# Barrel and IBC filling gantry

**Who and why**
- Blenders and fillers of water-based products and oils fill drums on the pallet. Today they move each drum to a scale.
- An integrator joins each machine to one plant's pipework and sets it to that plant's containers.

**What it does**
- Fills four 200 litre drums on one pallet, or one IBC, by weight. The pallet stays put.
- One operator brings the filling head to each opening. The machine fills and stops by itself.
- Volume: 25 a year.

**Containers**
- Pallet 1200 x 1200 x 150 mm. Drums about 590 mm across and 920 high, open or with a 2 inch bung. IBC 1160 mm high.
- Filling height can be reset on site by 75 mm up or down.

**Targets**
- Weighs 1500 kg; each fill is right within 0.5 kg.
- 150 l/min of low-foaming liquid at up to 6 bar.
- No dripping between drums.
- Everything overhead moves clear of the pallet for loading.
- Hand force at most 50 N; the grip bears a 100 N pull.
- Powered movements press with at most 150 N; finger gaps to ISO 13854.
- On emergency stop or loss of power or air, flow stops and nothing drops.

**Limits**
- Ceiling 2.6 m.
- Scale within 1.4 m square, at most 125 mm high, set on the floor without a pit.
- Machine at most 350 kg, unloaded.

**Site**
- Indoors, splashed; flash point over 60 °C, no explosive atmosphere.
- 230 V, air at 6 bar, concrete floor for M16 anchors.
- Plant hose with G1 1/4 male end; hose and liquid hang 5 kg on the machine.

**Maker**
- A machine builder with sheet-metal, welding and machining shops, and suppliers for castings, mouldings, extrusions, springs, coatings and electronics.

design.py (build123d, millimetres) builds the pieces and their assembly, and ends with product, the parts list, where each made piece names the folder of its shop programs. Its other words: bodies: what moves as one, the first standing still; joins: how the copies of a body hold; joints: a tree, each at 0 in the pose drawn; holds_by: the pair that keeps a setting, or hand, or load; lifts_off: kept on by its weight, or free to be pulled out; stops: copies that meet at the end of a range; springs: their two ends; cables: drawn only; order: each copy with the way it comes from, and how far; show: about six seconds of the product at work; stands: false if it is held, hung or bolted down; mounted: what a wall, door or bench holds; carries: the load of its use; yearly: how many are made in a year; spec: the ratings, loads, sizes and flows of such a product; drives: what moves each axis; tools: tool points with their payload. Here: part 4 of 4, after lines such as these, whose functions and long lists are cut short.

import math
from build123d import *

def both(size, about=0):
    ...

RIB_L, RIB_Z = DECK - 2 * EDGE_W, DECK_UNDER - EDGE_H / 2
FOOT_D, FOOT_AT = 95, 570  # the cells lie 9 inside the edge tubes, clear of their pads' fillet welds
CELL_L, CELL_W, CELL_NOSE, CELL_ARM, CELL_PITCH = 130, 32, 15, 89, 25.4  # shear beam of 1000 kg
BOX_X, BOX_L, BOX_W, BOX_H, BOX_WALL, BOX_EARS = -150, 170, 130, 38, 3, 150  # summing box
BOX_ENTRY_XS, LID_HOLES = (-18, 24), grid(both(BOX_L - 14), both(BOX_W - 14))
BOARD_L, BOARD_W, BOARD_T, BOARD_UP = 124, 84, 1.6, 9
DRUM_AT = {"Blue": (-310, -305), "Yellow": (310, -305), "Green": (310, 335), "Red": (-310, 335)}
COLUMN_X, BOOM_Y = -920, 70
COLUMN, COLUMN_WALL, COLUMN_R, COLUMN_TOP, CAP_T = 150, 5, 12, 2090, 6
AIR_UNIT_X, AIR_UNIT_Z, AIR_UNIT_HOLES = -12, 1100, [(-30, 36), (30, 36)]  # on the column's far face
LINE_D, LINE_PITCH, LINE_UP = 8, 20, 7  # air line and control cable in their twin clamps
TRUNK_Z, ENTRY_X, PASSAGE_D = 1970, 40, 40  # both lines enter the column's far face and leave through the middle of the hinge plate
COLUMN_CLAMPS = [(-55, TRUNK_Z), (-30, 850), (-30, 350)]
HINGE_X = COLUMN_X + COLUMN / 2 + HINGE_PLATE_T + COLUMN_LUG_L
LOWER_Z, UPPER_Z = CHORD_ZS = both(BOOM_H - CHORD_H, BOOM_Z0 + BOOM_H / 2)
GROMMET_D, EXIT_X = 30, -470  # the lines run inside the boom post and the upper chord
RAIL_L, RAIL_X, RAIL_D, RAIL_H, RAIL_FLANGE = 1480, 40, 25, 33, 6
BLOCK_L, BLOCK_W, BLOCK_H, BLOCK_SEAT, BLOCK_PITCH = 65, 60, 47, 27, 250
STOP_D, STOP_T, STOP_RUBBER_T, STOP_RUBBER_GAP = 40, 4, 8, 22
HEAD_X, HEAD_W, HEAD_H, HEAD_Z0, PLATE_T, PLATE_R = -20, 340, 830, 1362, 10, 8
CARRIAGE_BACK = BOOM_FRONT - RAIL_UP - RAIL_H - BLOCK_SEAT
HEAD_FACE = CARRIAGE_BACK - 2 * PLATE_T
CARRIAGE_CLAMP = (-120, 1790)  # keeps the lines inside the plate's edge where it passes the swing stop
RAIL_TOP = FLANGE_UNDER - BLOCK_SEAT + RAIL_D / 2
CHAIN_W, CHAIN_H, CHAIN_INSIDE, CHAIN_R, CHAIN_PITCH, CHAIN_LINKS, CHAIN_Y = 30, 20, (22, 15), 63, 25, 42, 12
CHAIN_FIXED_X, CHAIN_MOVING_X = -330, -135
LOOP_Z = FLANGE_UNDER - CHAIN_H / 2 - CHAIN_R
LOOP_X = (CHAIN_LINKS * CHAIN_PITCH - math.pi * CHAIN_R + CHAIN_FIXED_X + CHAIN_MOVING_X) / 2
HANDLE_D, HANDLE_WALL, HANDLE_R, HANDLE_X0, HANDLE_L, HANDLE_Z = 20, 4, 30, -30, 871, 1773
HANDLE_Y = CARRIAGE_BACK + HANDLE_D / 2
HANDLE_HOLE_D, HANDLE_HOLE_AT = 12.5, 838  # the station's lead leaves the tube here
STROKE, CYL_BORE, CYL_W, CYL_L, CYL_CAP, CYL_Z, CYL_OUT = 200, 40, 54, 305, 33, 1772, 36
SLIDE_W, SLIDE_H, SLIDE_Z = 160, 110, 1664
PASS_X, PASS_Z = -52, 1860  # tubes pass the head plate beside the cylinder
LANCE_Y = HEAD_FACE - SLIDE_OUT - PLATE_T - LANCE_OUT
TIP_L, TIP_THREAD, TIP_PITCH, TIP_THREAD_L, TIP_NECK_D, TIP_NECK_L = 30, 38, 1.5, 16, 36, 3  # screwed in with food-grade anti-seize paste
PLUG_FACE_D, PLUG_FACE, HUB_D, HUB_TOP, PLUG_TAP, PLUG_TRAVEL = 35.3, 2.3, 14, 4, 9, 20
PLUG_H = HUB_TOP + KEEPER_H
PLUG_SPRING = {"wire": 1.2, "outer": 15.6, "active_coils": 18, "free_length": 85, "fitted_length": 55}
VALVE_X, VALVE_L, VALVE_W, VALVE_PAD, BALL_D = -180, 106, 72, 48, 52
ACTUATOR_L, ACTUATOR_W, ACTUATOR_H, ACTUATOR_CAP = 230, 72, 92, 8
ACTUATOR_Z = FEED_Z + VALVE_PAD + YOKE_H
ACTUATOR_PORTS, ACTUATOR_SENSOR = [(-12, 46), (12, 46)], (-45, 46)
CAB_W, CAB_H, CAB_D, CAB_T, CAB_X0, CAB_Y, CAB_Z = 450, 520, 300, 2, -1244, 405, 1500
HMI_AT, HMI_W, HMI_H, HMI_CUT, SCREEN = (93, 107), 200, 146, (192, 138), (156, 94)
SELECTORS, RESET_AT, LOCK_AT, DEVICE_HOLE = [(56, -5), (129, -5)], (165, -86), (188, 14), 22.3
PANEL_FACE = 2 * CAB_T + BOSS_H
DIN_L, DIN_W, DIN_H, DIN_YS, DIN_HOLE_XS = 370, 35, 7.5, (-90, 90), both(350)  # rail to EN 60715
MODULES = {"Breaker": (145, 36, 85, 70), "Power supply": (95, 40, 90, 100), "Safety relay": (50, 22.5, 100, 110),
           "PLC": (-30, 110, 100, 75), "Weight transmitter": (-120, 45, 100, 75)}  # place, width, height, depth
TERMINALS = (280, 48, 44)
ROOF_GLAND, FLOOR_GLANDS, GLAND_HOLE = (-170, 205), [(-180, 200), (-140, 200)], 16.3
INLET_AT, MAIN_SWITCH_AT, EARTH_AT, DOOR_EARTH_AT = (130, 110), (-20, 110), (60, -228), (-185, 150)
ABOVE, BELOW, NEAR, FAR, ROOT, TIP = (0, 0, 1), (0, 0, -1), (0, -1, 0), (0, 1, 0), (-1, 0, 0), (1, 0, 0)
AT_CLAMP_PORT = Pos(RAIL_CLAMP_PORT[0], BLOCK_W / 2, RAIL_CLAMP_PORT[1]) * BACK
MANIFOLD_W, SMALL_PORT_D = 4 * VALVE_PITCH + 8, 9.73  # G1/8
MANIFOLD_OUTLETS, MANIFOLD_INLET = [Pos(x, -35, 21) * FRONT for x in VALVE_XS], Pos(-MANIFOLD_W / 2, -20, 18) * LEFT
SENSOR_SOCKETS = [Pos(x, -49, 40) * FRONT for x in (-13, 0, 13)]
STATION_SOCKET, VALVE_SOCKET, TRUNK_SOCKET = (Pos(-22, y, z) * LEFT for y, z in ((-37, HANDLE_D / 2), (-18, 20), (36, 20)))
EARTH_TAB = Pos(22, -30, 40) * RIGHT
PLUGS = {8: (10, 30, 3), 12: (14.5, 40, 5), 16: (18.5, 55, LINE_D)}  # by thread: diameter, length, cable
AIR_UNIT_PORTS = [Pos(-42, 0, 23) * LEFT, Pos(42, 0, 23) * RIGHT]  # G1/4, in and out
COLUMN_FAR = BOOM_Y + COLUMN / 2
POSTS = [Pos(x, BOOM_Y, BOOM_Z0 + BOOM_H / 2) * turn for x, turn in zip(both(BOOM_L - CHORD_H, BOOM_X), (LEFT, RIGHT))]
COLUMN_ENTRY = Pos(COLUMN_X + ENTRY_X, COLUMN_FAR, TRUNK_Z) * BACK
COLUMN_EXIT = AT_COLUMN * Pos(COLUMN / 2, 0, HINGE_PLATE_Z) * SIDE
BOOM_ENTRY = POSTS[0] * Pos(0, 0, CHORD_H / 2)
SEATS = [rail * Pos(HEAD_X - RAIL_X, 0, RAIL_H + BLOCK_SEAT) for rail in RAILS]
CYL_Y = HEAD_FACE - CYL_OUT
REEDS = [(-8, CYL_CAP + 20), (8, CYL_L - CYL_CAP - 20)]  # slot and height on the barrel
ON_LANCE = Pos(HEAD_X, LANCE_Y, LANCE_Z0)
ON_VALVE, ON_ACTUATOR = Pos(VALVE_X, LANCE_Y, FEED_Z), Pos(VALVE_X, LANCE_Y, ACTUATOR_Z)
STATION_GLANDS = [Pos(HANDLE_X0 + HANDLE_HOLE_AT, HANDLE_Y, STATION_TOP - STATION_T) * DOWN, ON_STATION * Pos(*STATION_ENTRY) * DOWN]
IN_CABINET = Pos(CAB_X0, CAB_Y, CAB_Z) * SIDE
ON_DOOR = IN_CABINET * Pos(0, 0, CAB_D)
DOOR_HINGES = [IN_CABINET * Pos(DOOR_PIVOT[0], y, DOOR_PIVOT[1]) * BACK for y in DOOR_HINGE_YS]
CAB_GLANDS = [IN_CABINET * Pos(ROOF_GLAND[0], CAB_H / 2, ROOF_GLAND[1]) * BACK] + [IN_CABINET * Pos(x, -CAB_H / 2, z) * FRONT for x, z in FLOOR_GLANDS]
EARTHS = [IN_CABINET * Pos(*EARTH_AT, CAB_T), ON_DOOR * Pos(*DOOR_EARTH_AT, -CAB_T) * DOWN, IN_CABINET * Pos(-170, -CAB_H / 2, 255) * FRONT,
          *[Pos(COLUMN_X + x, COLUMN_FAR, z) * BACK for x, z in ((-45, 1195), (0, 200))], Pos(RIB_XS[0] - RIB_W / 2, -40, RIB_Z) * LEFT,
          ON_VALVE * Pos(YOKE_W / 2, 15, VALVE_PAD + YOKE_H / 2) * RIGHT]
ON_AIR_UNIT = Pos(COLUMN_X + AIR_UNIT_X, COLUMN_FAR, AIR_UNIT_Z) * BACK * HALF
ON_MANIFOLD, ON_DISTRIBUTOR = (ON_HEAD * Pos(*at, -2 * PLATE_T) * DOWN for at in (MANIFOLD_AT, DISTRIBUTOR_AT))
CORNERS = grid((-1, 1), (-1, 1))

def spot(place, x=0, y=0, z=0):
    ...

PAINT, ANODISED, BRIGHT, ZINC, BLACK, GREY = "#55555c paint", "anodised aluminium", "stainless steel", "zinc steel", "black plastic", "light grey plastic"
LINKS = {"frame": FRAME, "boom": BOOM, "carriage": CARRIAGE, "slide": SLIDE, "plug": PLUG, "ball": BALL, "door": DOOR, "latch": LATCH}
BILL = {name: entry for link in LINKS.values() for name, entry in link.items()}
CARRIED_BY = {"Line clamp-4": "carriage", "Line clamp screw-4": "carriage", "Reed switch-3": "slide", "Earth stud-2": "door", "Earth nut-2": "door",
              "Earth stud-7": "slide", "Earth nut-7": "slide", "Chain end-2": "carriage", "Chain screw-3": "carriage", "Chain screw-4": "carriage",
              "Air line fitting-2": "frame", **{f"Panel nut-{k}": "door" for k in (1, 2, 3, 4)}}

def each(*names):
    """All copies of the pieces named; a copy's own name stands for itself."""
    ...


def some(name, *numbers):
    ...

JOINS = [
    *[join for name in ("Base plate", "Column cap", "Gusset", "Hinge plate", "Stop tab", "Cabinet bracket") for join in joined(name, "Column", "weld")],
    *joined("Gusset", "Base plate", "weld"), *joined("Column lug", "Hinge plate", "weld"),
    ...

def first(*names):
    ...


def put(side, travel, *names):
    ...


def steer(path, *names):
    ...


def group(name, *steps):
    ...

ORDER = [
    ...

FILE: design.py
    group("station", first("Station box"), put(ROOT, 20, "Station gland-2"), put(TIP, 40, "Station gland nut"),
          put(TIP, 40, "Station lid", "Emergency stop body", "Emergency stop head", "Push button")),
    group("handle", first("Handle"), put(BELOW, 50, "Station bracket"), put(ROOT, 30, "Tube plug", "Tube grommet"), put(BELOW, 100, "Station gland-1"),
          put(TIP, 50, "@station"), steer([[-20, 0, 0], [0, -80, 0]], "Station screw")),
    group("manifold", first("Valve manifold", "Solenoid valve"), put(ABOVE, 20, *some("Outlet fitting", 1, 2, 3, 4)), put(ROOT, 30, "Air line fitting-1")),
    group("distributor", first("Distributor"), put(ROOT, 20, "Lead connector", "Trunk connector")),
    group("carriage", first("Carriage plate"), put(FAR, 150, "Head nut"),
          put(FAR, 150, "Chain end-2"), steer([[0, 0, -35], [0, 150, 0]], *some("Chain screw", 3, 4)),
          put(FAR, 150, "@manifold"), put(FAR, 150, "@distributor"), put(FAR, 150, "Manifold screw"), put(ABOVE, 30, "Sensor connector"),
          put(FAR, 150, "@handle"), put(FAR, 150, "Handle clamp"), put(FAR, 180, "Handle screw"),
          put(FAR, 150, "Line clamp-4"), put(FAR, 150, "Line clamp screw-4")),
    put(NEAR, 250, "@carriage"), put(ABOVE, 50, "Flange screw"), put(NEAR, 150, "Carriage screw"),
    put(ABOVE, 60, "Drag pad"), put(ABOVE, 60, "Drag spring"), put(ABOVE, 60, "Drag nut"), put(ABOVE, 60, "Drag screw"),
    steer([[320, 0, 0], [0, 0, 200]], "Energy chain"),
    group("cylinder", first("Cylinder barrel", "Cylinder front cap", "Cylinder rear cap", "Cylinder rod"),
          put(ABOVE, 50, "Cylinder foot-2"), put(ABOVE, 60, *some("Cylinder screw", 5, 6, 7, 8)),
          put(ROOT, 40, "Throttle elbow", "Breather"), put(ROOT, 40, *some("Reed switch", 1, 2))),
    group("slide", first("Slide plate"), put(NEAR, 50, "Lance saddle"), put(FAR, 40, "Saddle screw")),
    group("head", first("Head plate"), put(NEAR, 30, "Head grommet"), put(NEAR, 50, "Cylinder foot-1"), put(NEAR, 90, *some("Foot screw", 1, 3)),
          steer([[0, 0, 90], [0, -80, 0]], "@cylinder"), put(BELOW, 440, *some("Cylinder screw", 1, 2, 3, 4)), put(NEAR, 90, *some("Foot screw", 2, 4)),
          *[steer([[0, 0, -40], [0, -80, 0]], name) for name in ("Floating bush", "Rod lug", "Rod washer", "Rod nut")],
          steer([[0, 0, -5], [0, -80, 0]], "Shaft support"), put(NEAR, 90, "Support screw"), put(NEAR, 80, "Ball bush"), put(BELOW, 420, "Guide shaft"),
          put(ROOT, 150, *some("Pinch screw", 1, 2)), put(TIP, 150, *some("Pinch screw", 3, 4)),
          put(NEAR, 50, "@slide"), put(NEAR, 110, "Bush screw"), put(NEAR, 110, "Lug screw")),
    put(NEAR, 150, "@head"), put(NEAR, 200, "Head washer"), put(NEAR, 200, "Head screw"),
    group("plug", first("Valve plug"), put(ABOVE, 30, "Plug seal"), put(ABOVE, 30, "Seal keeper")),
    group("foot valve", first("Lance tip"), put(ABOVE, 20, "Tip seal"), put(ABOVE, 30, "Valve spring"), put(ABOVE, 110, "Valve rod"),
          put(BELOW, 40, "@plug")),
    group("yoke", first("Valve yoke"), put(TIP, 20, "Earth stud-7"), put(TIP, 20, "Earth nut-7")),
    group("actuator", first("Actuator housing", "Actuator cap", "Actuator pinion"), put(FAR, 30, "Air elbow"), put(FAR, 30, "Reed switch-3"),
          put(TIP, 30, *some("End cap screw", 1, 2, 3, 4)), put(ROOT, 30, *some("End cap screw", 5, 6, 7, 8)),
          put(BELOW, 30, "@yoke"), steer([[0, 0, -14], [0, -60, 0]], *some("Actuator screw", 3, 4)),
          steer([[0, 0, -14], [0, 60, 0]], *some("Actuator screw", 1, 2)), put(BELOW, 80, "Valve coupling")),
    group("lance", first("Lance tube"), put(ABOVE, 30, "Lance elbow"), put(ROOT, 30, "Inlet nipple"), put(BELOW, 120, "@foot valve"), put(ROOT, 40, "Back nut"),
          put(ROOT, 40, "Ball valve body", "Valve ball"), put(ABOVE, 40, "@actuator"),
          steer([[0, 0, 14], [0, -80, 0]], *some("Yoke bolt", 3, 4)), steer([[0, 0, 14], [0, 80, 0]], *some("Yoke bolt", 1, 2))),
    put(NEAR, 150, "@lance"), put(NEAR, 60, "Lance clamp"), put(NEAR, 80, "Clamp screw"),
    group("door", first("Cabinet door"), put(NEAR, 30, "Door hinge leaf"), put(ROOT, 40, "Earth stud-2"), put(ROOT, 40, "Door gasket"),
          put(ROOT, 40, "Earth nut-2"), put(TIP, 50, "Touch panel", "Touch screen"),
          steer([[0, 0, -6], [-50, 0, 0]], *some("Panel clip", 1, 3)), steer([[0, 0, 6], [-50, 0, 0]], *some("Panel clip", 2, 4)), put(ROOT, 60, "Clip screw"),
          put(TIP, 60, "Selector switch", "Reset button"), put(TIP, 60, "Lock barrel", "Lock knob"),
          put(ROOT, 60, *some("Panel nut", 1, 2, 3, 4)), put(ROOT, 60, "Lock cam")),
    group("panel", first("Mounting panel"), put(ROOT, 10, "Clinch nut")),
    group("cabinet", first("Cabinet shell"), put(TIP, 320, "Panel boss", "Cabinet doubler"), put(TIP, 320, "Earth stud-1"), put(ABOVE, 30, "Cabinet roof"),
          put(BELOW, 30, "Cabinet floor"), put(TIP, 30, "Cabinet frame"), put(NEAR, 30, "Door hinge pin"),
          put(BELOW, 30, "Earth stud-3"), put(BELOW, 30, "Earth nut-3"),
          *[put(TIP, 320, name) for name in ("@panel", "Panel washer", "Panel screw", "DIN rail", "DIN screw", "Earth nut-1")],
          put(ABOVE, 30, "Cabinet gland-1"), steer([[0, 0, -30], [150, 0, 0]], "Gland nut-1"),
          put(BELOW, 40, *some("Cabinet gland", 2, 3), "Mains inlet"), steer([[0, 0, 30], [250, 0, 0]], *some("Gland nut", 2, 3), "Panel nut-5"),
          put(FAR, 70, "Main switch"), steer([[0, -55, 0], [250, 0, 0]], "Panel nut-6")),
    put(FAR, 150, "@cabinet"), steer([[0, 30, 0], [170, 0, 0], [0, 450, 0]], "Bonded seal"),
    steer([[0, 40, 0], [170, 0, 0], [0, 450, 0]], "Cabinet screw"), put(NEAR, 450, "Cabinet washer"), put(NEAR, 450, "Cabinet nut"),
    put(TIP, 320, *MODULES, "Terminal strip"),
    {**steer([[0, 0, 30], [150, 0, 0]], "@door"), "turn": {"at": spot(DOOR_HINGES[0]), "axis": BELOW, "angle": 75}},
    put(FAR, 500, "Filter regulator"), put(FAR, 520, "Regulator screw"), put(ROOT, 320, "Air line fitting-2"),
    put(FAR, 520, *some("Line clamp", 1, 2, 3)), put(FAR, 540, *some("Line clamp screw", 1, 2, 3)),
    group("scale", first("Deck plate"), *[put(BELOW, 80, copy) for copy in each("Deck edge")],
          *[put(BELOW, 80, name) for name in ("Deck rib", "Cell pad", "Hatch ledge", "Box shelf", "Earth stud-6")],
          steer([[-20, 0, 0], [0, 0, -60]], "Earth nut-6"),
          steer([[50, 0, 0], [0, 0, -60]], *some("Rib grommet", 1, *range(3, 10))), steer([[80, 0, 0], [0, 0, 60]], "Rib grommet-2"),
          *[put(BELOW, 120, name) for name in ("Cell shim", "Load cell", "Cell screw", "Foot nut", "Scale foot")],
          put(ABOVE, 80, "Summing box"), put(ABOVE, 80, "Box screw"),
          steer([[0, -40, 0], [0, 0, -100]], *some("Box gland", 1, 2)), steer([[0, 40, 0], [0, 0, -100]], *some("Box gland", 3, 4)),
          steer([[-10, 0, 0], [0, 110, 0], [0, 0, -100]], "Box gland-5"),
          *[put(ABOVE, 80, name) for name in ("Summing board", "Board screw", "Summing lid", "Lid screw", "Deck hatch", "Hatch screw")]),
    put(NEAR, 1000, "@scale"), steer([[0, 0, 20], [0, -1300, 0]], "Pallet"),
    steer([[0, 0, 20], [0, 700, 0]], "Green drum", "Red drum"), steer([[0, 0, 20], [0, -700, 0]], "Blue drum", "Yellow drum"),
]


# ---------------------------------------------------------------- cables and air tubes

def run(body, radius, *corners, frame=Location()):
    """A line fixed on one body: straight from corner to corner, and bent at that radius."""
    points = [Vector(spot(frame, *corner)) for corner in corners]
    ways = [(b - a).normalized() for a, b in zip(points, points[1:])]
    marks = [(points[0], ways[0])]
    for point, before, after in zip(points[1:], ways, ways[1:]):
        back = radius * math.tan(math.radians(before.get_angle(after)) / 2)
        marks += [(point - before * back, before), (point + after * back, after)]
    marks.append((points[-1], ways[-1]))
    return [[body, [round(v, 2) for v in point], [round(v, 4) for v in way]]
            for k, (point, way) in enumerate(marks) if k == 0 or (point - marks[k - 1][0]).length > 1]


def line(d, finish, *runs):
    return {"d": d, "finish": finish, "through": [mark for part in runs for mark in part]}


AIR, LEAD, MAINS, EARTH = "blue plastic", "black rubber", "grey rubber", "green plastic"
PASS, DOOR_BOW_X = HEAD_X + PASS_X, -160
TRUNK_Y, HUMP_L, HUMP_OUT = COLUMN_FAR + LINE_UP, 70, 100  # past their clamp the lines bend away from the column, to enter it square


def trunk(finish, side, start, end):
    """Down the inside of the column in a slack bow, across the swing axis, through the boom and the energy chain, and down the carriage's back.

    The way is longest with the boom straight out; as it swings, the lines bend about the axis and slide back into the bow.
    """
    entry, leave, arrive = (place.position + (0, 0, side * 5) for place in (COLUMN_ENTRY, COLUMN_EXIT, BOOM_ENTRY))
    bow, rise = COLUMN_X + side * LINE_PITCH / 2, POSTS[0].position.X - side * 5
    lane, high, back = CHAIN_Y + side * 5, UPPER_Z + side * 5, CARRIAGE_BACK + LINE_UP
    low, top = both(2 * CHAIN_R, LOOP_Z)
    drop, clamp, z = CHAIN_MOVING_X - 58 - 5 * side, HEAD_X + CARRIAGE_CLAMP[0] - side * LINE_PITCH / 2, CARRIAGE_CLAMP[1]
    return line(LINE_D, finish,
                run("frame", 32, *start, (entry.X - HUMP_L, TRUNK_Y, TRUNK_Z + side * LINE_PITCH / 2), (entry.X, TRUNK_Y + HUMP_OUT, entry.Z),
                    (entry.X, BOOM_Y - side * LINE_PITCH / 2, entry.Z), (bow, BOOM_Y, leave.Z), leave),
                run("boom", 28, arrive, (rise, BOOM_Y, arrive.Z), (rise, BOOM_Y + 8, high), (EXIT_X, BOOM_Y + 8, high), (EXIT_X, lane, high),
                    (EXIT_X + 90, lane, low), (CHAIN_FIXED_X, lane, low)),
                run("carriage", CHAIN_R, (LOOP_X, lane, low), (LOOP_X + CHAIN_R, lane, low), (LOOP_X + CHAIN_R, lane, top), (LOOP_X, lane, top)),
                run("carriage", 27, (CHAIN_MOVING_X, lane, top), (drop, lane, top), (drop, back, top - 62), (drop, back, z + 193 - 4 * side),
                    (clamp, back, z + 143), (clamp, back, z - 25), (clamp - 43, end[1], z - 80), (clamp - 43, *end[1:]), end))


def to_outlet(k, side, row):
    """From the grommet in the head plate, down behind the carriage plate, into a fitting; cut to suit the head's height."""
    x, y, z, outlet = PASS + side * 3.5, CARRIAGE_BACK + 7.5 + 3.5 * row, PASS_Z + row * 6, ON_MANIFOLD * MANIFOLD_OUTLETS[k]
    return [(x, y, z), (x, y, z - 60), spot(outlet, z=60), spot(outlet, z=2)]


def to_socket(k):
    """The same way for a sensor's lead, which then passes behind the handle."""
    x, y, socket = PASS + 7 * (k - 1), CARRIAGE_BACK + 15.5, ON_DISTRIBUTOR * SENSOR_SOCKETS[k]
    across = (CARRIAGE_BACK + 52, HANDLE_Z + 6 * k - 20)
    return [(x, y, PASS_Z), (x, y, PASS_Z - 35), (x, across[0], HANDLE_Z + 22), (x, *across), (spot(socket)[0], *across), spot(socket, z=45), spot(socket, z=PLUGS[8][1])]


def to_clamp():
    outlet, port = ON_MANIFOLD * MANIFOLD_OUTLETS[3], SEATS[1] * AT_CLAMP_PORT
    top = spot(outlet, z=45)
    return line(6, AIR, run("carriage", 18, spot(outlet, z=2), top, (*spot(port)[:2], top[2]), spot(port, z=2)))


def lance_bond():
    """From the stud on the valve's yoke, in a bow like the tubes', to the distributor's earthing tab."""
    stud, tab = Vector(spot(EARTHS[6], z=14)), ON_DISTRIBUTOR * EARTH_TAB
    x, y, z, behind = PASS + 3.5, CARRIAGE_BACK + 10, PASS_Z + 6, CARRIAGE_BACK + 52
    return line(3, EARTH, run("slide", 12, stud, stud + (20, 0, 0), stud + (20, 60, 0), stud + (20, 60, 100), stud + (20, 78, 100)),
                run("carriage", 10, (x, HEAD_FACE - 6, z), (x, y, z), (x, y, z - 20), (x + 11, y, z - 45), (x + 11, behind, HANDLE_Z + 22),
                    (x + 11, behind, HANDLE_Z - 2), (spot(tab, z=25)[0], behind, HANDLE_Z - 2), spot(tab, z=25), spot(tab, z=8)))


def from_actuator(d, finish, start, free, way):
    """A bow from the actuator's back to the head plate, which slackens as the lance goes down."""
    x, _, z = way[0]
    top = ACTUATOR_Z + ACTUATOR_H + 5 + z - PASS_Z
    return line(d, finish, run("slide", 22, start, (*start[:2], top), (VALVE_X + free, start[1], top)), run("carriage", 3.6 * d, (x, HEAD_FACE - 6, z), *way))


def from_cylinder(d, finish, start, way):
    x, _, z = way[0]
    return line(d, finish, run("carriage", 3.6 * d, start, (x, start[1], z), *way))


def bond(start, end, *between):
    """6 mm2 from one earth stud to another."""
    a, b = EARTHS[start], EARTHS[end]
    return line(4.5, EARTH, run("frame", 15, spot(a, z=14), spot(a, z=45), *between, spot(b, z=45), spot(b, z=14)))


def terminal(name, across=0, top=False):
    x, _, h, depth = MODULES[name]
    return x + across, DIN_YS[1] + (h / 2 if top else -h / 2), PANEL_FACE + DIN_H + depth - 28


def strip(x, top=True):
    return x, DIN_YS[0] + (TERMINALS[1] / 2 if top else -TERMINALS[1] / 2), PANEL_FACE + DIN_H + 16


def panel_wire(d, finish, name, across):
    a, b = Vector(terminal(name, across)), Vector(strip(0.85 * MODULES[name][0] + across))
    return line(d, finish, run("frame", 4 * d, a, a - (0, 20, 0), b + (0, 20, 0), b, frame=IN_CABINET))


def over_top(d, name, across, *onward):
    """From a module's upper terminals."""
    x, y, z = terminal(name, across, True)
    return line(d, LEAD, run("frame", 4 * d, (x, y, z), (x, y + 30, z), *onward, frame=IN_CABINET))


def door_wire(d, finish, device, lane, end):
    """Across the door's top, in a long bow down beside its hinges, where it only twists, and back to the panel."""
    x, y, z = device
    high, low, behind, fall = 190 + 10 * lane, -150 - 10 * lane, CAB_D - 68, 236 + 7 * lane
    return line(d, finish, run("door", 4 * d, (x, y, CAB_D - z), (x, y, behind), (x, high, behind), (DOOR_BOW_X + 30, high, behind), frame=IN_CABINET),
                run("frame", 4 * d, (DOOR_BOW_X, low + 30, fall), (DOOR_BOW_X, low, fall), (DOOR_BOW_X, low, end[2]), (end[0], low, end[2]), end, frame=IN_CABINET))


def cell_lead(i, j):
    x = BOX_X + BOX_ENTRY_XS[i > 0]
    return line(6, LEAD, run("frame", 40, (i * (FOOT_AT + CELL_NOSE - CELL_L), j * FOOT_AT, RIB_Z), (x, j * FOOT_AT, RIB_Z), (x, j * (BOARD_W / 2 - 4), RIB_Z)))


def in_cabinet(*corners):
    return [spot(IN_CABINET, *corner) for corner in corners]


ROOF_EXIT = spot(CAB_GLANDS[0])
SCALE_RISER_X, AIR_RISER_X = COLUMN_X + COLUMN_CLAMPS[1][0] - LINE_PITCH / 2, COLUMN_X - COLUMN / 2 - 32
AIR_OUT = spot(ON_AIR_UNIT * AIR_UNIT_PORTS[1], z=2)
STATION_LEAD, VALVE_LEAD = (spot(ON_DISTRIBUTOR * socket, z=PLUGS[12][1]) for socket in (STATION_SOCKET, VALVE_SOCKET))
PORT_X, PORT_Y = HEAD_X - CYL_W / 2 - 14.5, LANCE_Y + ACTUATOR_W / 2 + 14.5

# Supply rails:
#   230 V, 0.5 A: mains inlet, main switch, breaker C 4 A, power supply.
#   Earth: from the inlet to the shell's stud and the terminal strip; bonds to the door, the column and the scale; a core to the carriage.
#   24 V, 2.5 A from the power supply: PLC 0.25 A, touch panel 0.35 A, transmitter 0.17 A, safety relay 0.1 A, sensors and LED 0.1 A.
#   24 V switched by the safety relay, 0.25 A: the four solenoid valves. The emergency stop opens both of its channels,
#   so the feed valve shuts, the rail clamp grips and the pilot check valve holds the lance, until the reset button on the door is pressed.
#   5 V, 0.06 A from the weight transmitter: summing board and four load cells, by the screened cable.
#   Air, 6 bar, from the filter regulator: one 8 mm tube to the manifold on the carriage.
#   Air, 2.3 bar, to the lift cylinder's rod side only; its cap side breathes. The slide weighs 108 N, 158 N with the hose:
#   243 N raise it with 135 N to spare at most, and it sinks against 0.5 bar, 53 N, with 105 N at most, both under the 150 N that harm a hand.
#   One throttle meters the air in and out, so no stroke starts with a jump.
# Drivers and inputs, through the 18-core control cable, from the terminal strip to the distributor:
#   valve actuator: solenoid valves 1 and 2 (fine, full); lift: valve 3 (up, hold, down); rail clamp: valve 4; all on PLC outputs.
#   The clamp is released only while the lance is up; if the lance isn't down after 2.5 s, the PLC raises it again.
#   Reed switches (lance up, lance down, valve shut) and the start and stop buttons are on PLC inputs.
#   The air pressure switch, the selectors, the reset button and the touch panel have leads of their own to the terminal strip.
#   From the strip a multicore lead goes to the PLC, and one of eight cores to the safety relay: two stop channels, reset, switched 24 V.
#   The weight goes from the transmitter to the PLC by a screened RS-485 lead.
CABLES = [
    trunk(AIR, -1, [AIR_OUT, (AIR_RISER_X, *AIR_OUT[1:]), (AIR_RISER_X, TRUNK_Y, TRUNK_Z - LINE_PITCH / 2)],
          spot(ON_MANIFOLD * MANIFOLD_INLET, z=2)),
    trunk(LEAD, 1, [*in_cabinet(strip(-70), (-70, -20, strip(0)[2]), (-70, -20, 150), (-70, 120, 150), (ROOF_GLAND[0], 200, ROOF_GLAND[1])), ROOF_EXIT,
                    (*ROOF_EXIT[:2], ROOF_EXIT[2] + 50), (ROOF_EXIT[0], TRUNK_Y, TRUNK_Z - 50), (ROOF_EXIT[0], TRUNK_Y, TRUNK_Z + LINE_PITCH / 2)],
          spot(ON_DISTRIBUTOR * TRUNK_SOCKET, z=PLUGS[16][1])),
    line(CHAIN_H - 1, BLACK, [[body, spot(Pos(x, CHAIN_Y, LOOP_Z - CHAIN_R)), TIP] for body, x in (("boom", CHAIN_FIXED_X), ("carriage", LOOP_X))]),  # the chain's lower run
    to_clamp(),
    lance_bond(),
    from_cylinder(6, AIR, (PORT_X, CYL_Y, CYL_Z + CYL_CAP / 2 + 21), to_outlet(2, 1, -1)),
    *[from_cylinder(3, LEAD, (HEAD_X - CYL_W / 2 - 1.5, CYL_Y - x, CYL_Z + z - math.copysign(14, x)), to_socket(k)) for k, (x, z) in enumerate(REEDS, 1)],
    *[from_actuator(6, AIR, (VALVE_X + x, PORT_Y, ACTUATOR_Z + z + 21), 80 - 28 * k, to_outlet(k, -1, 1 - 2 * k)) for k, (x, z) in enumerate(ACTUATOR_PORTS)],
    from_actuator(3, LEAD, (VALVE_X + ACTUATOR_SENSOR[0], LANCE_Y + ACTUATOR_W / 2 + 2, ACTUATOR_Z + ACTUATOR_SENSOR[1] + 14), 36, to_socket(0)),
    line(5, LEAD, run("carriage", 0, VALVE_LEAD, (spot(ON_MANIFOLD, MANIFOLD_W / 2)[0], *VALVE_LEAD[1:]))),
    line(5, LEAD, run("carriage", 15, STATION_LEAD, *[(STATION_LEAD[0] - 18, HANDLE_Y, z) for z in (STATION_LEAD[2], HANDLE_Z - 73)],
                      (HANDLE_X0 - 22, HANDLE_Y, HANDLE_Z - 73),
                      *[(HANDLE_X0 + x, HANDLE_Y, HANDLE_Z - HANDLE_R + z) for x, z in ((-22, 0), (HANDLE_HOLE_AT - 70, 0), (HANDLE_HOLE_AT - 30, 3), (HANDLE_HOLE_AT, 3))],
                      spot(STATION_GLANDS[0], z=10)),
         run("carriage", 40, spot(STATION_GLANDS[0], z=20), (HANDLE_X0 + HANDLE_HOLE_AT, *spot(STATION_GLANDS[1])[1:]), spot(STATION_GLANDS[1], z=-10))),
    *[cell_lead(i, j) for i, j in CORNERS],
    line(LINE_D, MAINS, run("frame", 32, (BOX_X - BOARD_L / 2 + 4, 0, RIB_Z), (-460, 0, RIB_Z), (-540, 0, 5), (-670, 0, 5), (-670, 300, 5), (SCALE_RISER_X, 320, 5),
                            (SCALE_RISER_X, 290, 60), (SCALE_RISER_X, TRUNK_Y, 280), (SCALE_RISER_X, TRUNK_Y, 900), spot(CAB_GLANDS[1], z=230),
                            *in_cabinet((FLOOR_GLANDS[0][0], -20, FLOOR_GLANDS[0][1]), (-135, -20, terminal("Weight transmitter")[2]), terminal("Weight transmitter", -15)))),
    line(5, LEAD, run("frame", 20, (COLUMN_X + AIR_UNIT_X - 30, COLUMN_FAR + 30, AIR_UNIT_Z + 20), (COLUMN_X + AIR_UNIT_X - 30, COLUMN_FAR + 30, AIR_UNIT_Z + 60),
                      spot(CAB_GLANDS[2], z=55), *in_cabinet((FLOOR_GLANDS[1][0], -138, FLOOR_GLANDS[1][1]), (-130, -138, strip(0)[2]), strip(-130, False)))),
    line(6, MAINS, run("frame", 24, (INLET_AT[0], 24 - CAB_H / 2, INLET_AT[1]), (INLET_AT[0], MAIN_SWITCH_AT[0] - 5, INLET_AT[1]),
                       (CAB_W / 2 - 50, MAIN_SWITCH_AT[0] - 5, MAIN_SWITCH_AT[1]), frame=IN_CABINET)),
    line(6, MAINS, run("frame", 20, (CAB_W / 2 - 50, MAIN_SWITCH_AT[0] + 5, MAIN_SWITCH_AT[1]), (145, MAIN_SWITCH_AT[0] + 5, MAIN_SWITCH_AT[1]),
                       (145, 15, terminal("Breaker")[2]), terminal("Breaker"), frame=IN_CABINET)),
    line(6, MAINS, run("frame", 22, terminal("Breaker", 0, True), (145, 170, terminal("Breaker")[2]), (95, 170, terminal("Power supply")[2]),
                       terminal("Power supply", 0, True), frame=IN_CABINET)),
    line(3, EARTH, run("frame", 12, (INLET_AT[0] - 7, 24 - CAB_H / 2, INLET_AT[1]), (INLET_AT[0] - 7, -210, INLET_AT[1]), (*EARTH_AT, 60), (*EARTH_AT, CAB_T + 14), frame=IN_CABINET)),
    *[panel_wire(3, colour, name, across) for name in list(MODULES)[1:] for across, colour in ((-4, "red plastic"), (4, "blue plastic"))],
    panel_wire(6, LEAD, "PLC", 30),
    over_top(5, "Weight transmitter", 0, (-70, 170, terminal("PLC")[2]), terminal("PLC", -40, True)),
    over_top(6, "Safety relay", 0, (50, 170, 165), (62, -20, 165), (62, -20, strip(0)[2]), strip(62)),
    *[door_wire(5, LEAD, (*at, depth), lane, strip(-100 + 25 * lane, False))
      for lane, (at, depth) in enumerate(((SELECTORS[0], 40), (HMI_AT, 32), (SELECTORS[1], 40), (RESET_AT, 40)))],
    line(3, EARTH, run("door", 12, (*DOOR_EARTH_AT, CAB_D - CAB_T - 14), (*DOOR_EARTH_AT, CAB_D - 40), frame=IN_CABINET),
         run("frame", 12, *[(DOOR_EARTH_AT[0] - 10, y, z) for y, z in ((-180, 250), (EARTH_AT[1], 250), (EARTH_AT[1], CAB_T + 10))],
             (EARTH_AT[0] - 3, EARTH_AT[1], CAB_T + 10), frame=IN_CABINET)),
    line(3, EARTH, run("frame", 12, (INLET_AT[0], 24 - CAB_H / 2, INLET_AT[1] - 7), (INLET_AT[0], -205, INLET_AT[1] - 7), (INLET_AT[0], -150, strip(0)[2]),
                       strip(INLET_AT[0], False), frame=IN_CABINET)),
    bond(2, 3),
    bond(4, 5, (COLUMN_X, 285, 40), (-860, 285, 3), (-685, 285, 3), (-685, -40, 3), (-540, -40, 3), (-460, -40, RIB_Z)),
]

# ---------------------------------------------------------------- motion

CARRIAGE_RANGE = both(RAIL_L - 2 * STOP_RUBBER_T - BLOCK_PITCH - BLOCK_L, RAIL_X - HEAD_X)
DOOR_OPENS = 92.5  # then it lies against the column


def over(drum):
    """Swing and travel that bring the lance over a drum."""
    x, y, aside = DRUM_AT[drum][0] - HINGE_X, DRUM_AT[drum][1] - BOOM_Y, BOOM_Y - LANCE_Y
    along = math.sqrt(x * x + y * y - aside * aside)
    return {"swing": round(math.degrees(math.atan2(y, x) + math.atan2(aside, along))), "travel": round(along + HINGE_X - HEAD_X)}

def fill(drum):
    return [{"move": over(drum), "seconds": 1}, {"move": {"lift": STROKE}, "seconds": 0.7},
            {"move": {"feed valve": 90, "foot valve": PLUG_TRAVEL}, "seconds": 0.5}, {"move": {"feed valve": 0, "foot valve": 0}, "seconds": 0.5},
            {"move": {"lift": 0}, "seconds": 0.7}]


product = {
    "name": "Barrel and IBC filling gantry",
    "yearly": 25,
    "pieces": {name: entry if "bought" in entry else {"folder": name.lower().replace(" ", "_"), **entry} for name, (_, entry) in BILL.items()},
    "bodies": {body: [copy for home, link in LINKS.items() for copy in each(*link) if CARRIED_BY.get(copy, home) == body] for body in LINKS},
    "joins": JOINS,
    "joints": [
        {"name": "swing", "type": "hinge", "on": "frame", "moves": "boom", "at": [HINGE_X, BOOM_Y, LOWER_Z], "axis": ABOVE, "range": [-90, 90],
         "holds_by": ["Friction washer-2", "Boom lug-2"]},  # the lower hinge drags as much
        {"name": "travel", "type": "slide", "on": "boom", "moves": "carriage", "at": [HEAD_X, BOOM_Y, RAIL_TOP - RAIL_D / 2], "axis": TIP,
         "range": CARRIAGE_RANGE, "holds_by": ["Drag pad-1", "Rail shaft-1"]},  # 21 N while the lance is up; else the rail clamp adds 600 N
        {"name": "lift", "type": "slide", "on": "carriage", "moves": "slide", "at": [HEAD_X, CYL_Y, SLIDE_Z], "axis": BELOW, "range": [0, STROKE]},
        {"name": "foot valve", "type": "slide", "on": "slide", "moves": "plug", "at": spot(ON_LANCE, z=TIP_L), "axis": BELOW, "range": [0, PLUG_TRAVEL]},
        {"name": "feed valve", "type": "hinge", "on": "slide", "moves": "ball", "at": spot(ON_VALVE, z=VALVE_PAD), "axis": ABOVE, "range": [0, 90]},
        {"name": "door", "type": "hinge", "on": "frame", "moves": "door", "at": spot(DOOR_HINGES[0]), "axis": BELOW, "range": [0, DOOR_OPENS],
         "holds_by": "hand", "lifts_off": True},
        {"name": "door lock", "type": "hinge", "on": "door", "moves": "latch", "at": spot(ON_DOOR, *LOCK_AT), "axis": TIP, "range": [0, 90],
         "holds_by": ["Lock knob-1", "Lock barrel-1"]},
    ],
    "stops": [
        {"joint": "swing", "at": -90, "between": ["Boom post-1", "Swing buffer-2"]},
        {"joint": "swing", "at": 90, "between": ["Boom post-1", "Swing buffer-5"]},
        {"joint": "travel", "at": CARRIAGE_RANGE[0], "between": ["Rail block-1", "Rail buffer-1"]},
        {"joint": "travel", "at": CARRIAGE_RANGE[1], "between": ["Rail block-2", "Rail buffer-3"]},
        {"joint": "lift", "at": 0, "between": ["Cylinder rod-1", "Cylinder rear cap-1"]},
        {"joint": "lift", "at": STROKE, "between": ["Cylinder rod-1", "Cylinder front cap-1"]},
        {"joint": "foot valve", "at": 0, "between": ["Plug seal-1", "Lance tip-1"]},
        {"joint": "foot valve", "at": PLUG_TRAVEL, "between": ["Valve rod-1", "Lance tip-1"]},
        {"joint": "door", "at": 0, "between": ["Door gasket-1", "Cabinet frame-1"]},
        {"joint": "door", "at": DOOR_OPENS, "between": ["Cabinet door-1", "Column-1"]},
    ],
    "springs": [{"copy": "Valve spring-1", "from": ["slide", spot(ON_LANCE, z=TIP_L + TIP_THREAD_L)],
                 "to": ["plug", spot(ON_LANCE, z=TIP_L + TIP_THREAD_L + PLUG_SPRING["fitted_length"])]}],
    "drives": [  # swing and travel are moved by hand, the foot valve by the liquid
        # the cylinder's pull at the regulated 2.3 bar, without friction; the slide's own weight lowers it
        {"joint": "lift", "by": ["Cylinder barrel-1", "Cylinder rod-1"], "rated": 240, "peak": 240, "speed": 125},
        {"joint": "feed valve", "by": ["Actuator housing-1", "Actuator pinion-1"], "rated": 35, "peak": 35, "speed": 90},
    ],
    "tools": [{"on": "Lance tip-1", "at": spot(ON_LANCE), "payload_kg": 5}],  # the plant's full hose, which hangs on the feed valve
    "carries": [{"on": ["Deck plate-1"], "newtons": 15000}],  # the load comes through the pallet's nine blocks, on or beside the tubes
    "cables": CABLES,
    "order": ORDER,
    "show": [*fill("Yellow"), *fill("Red"), {"move": {"swing": 0, "travel": 0}, "seconds": 1}],
    "stands": False,
    "mounted": ["Base plate-1", *each("Scale foot")],  # only the column is anchored; the scale stands free beside it
    "spec": {
        "grams": 315000,
        "volts": 230, "watts": 60,  # the power supply's rating; it draws about 30 W
        "mates": [["Ball valve body-1", "G1 1/4"]],
        "flows": [{"of": "water", "bar": 6, "in": spot(ON_VALVE, 5 - VALVE_L / 2), "out": spot(ON_LANCE, 11, 0, PLUG_H + 3),
                   "open": {"feed valve": 90, "foot valve": PLUG_TRAVEL}, "shut": {"feed valve": 0, "foot valve": 0}}],
    },
}
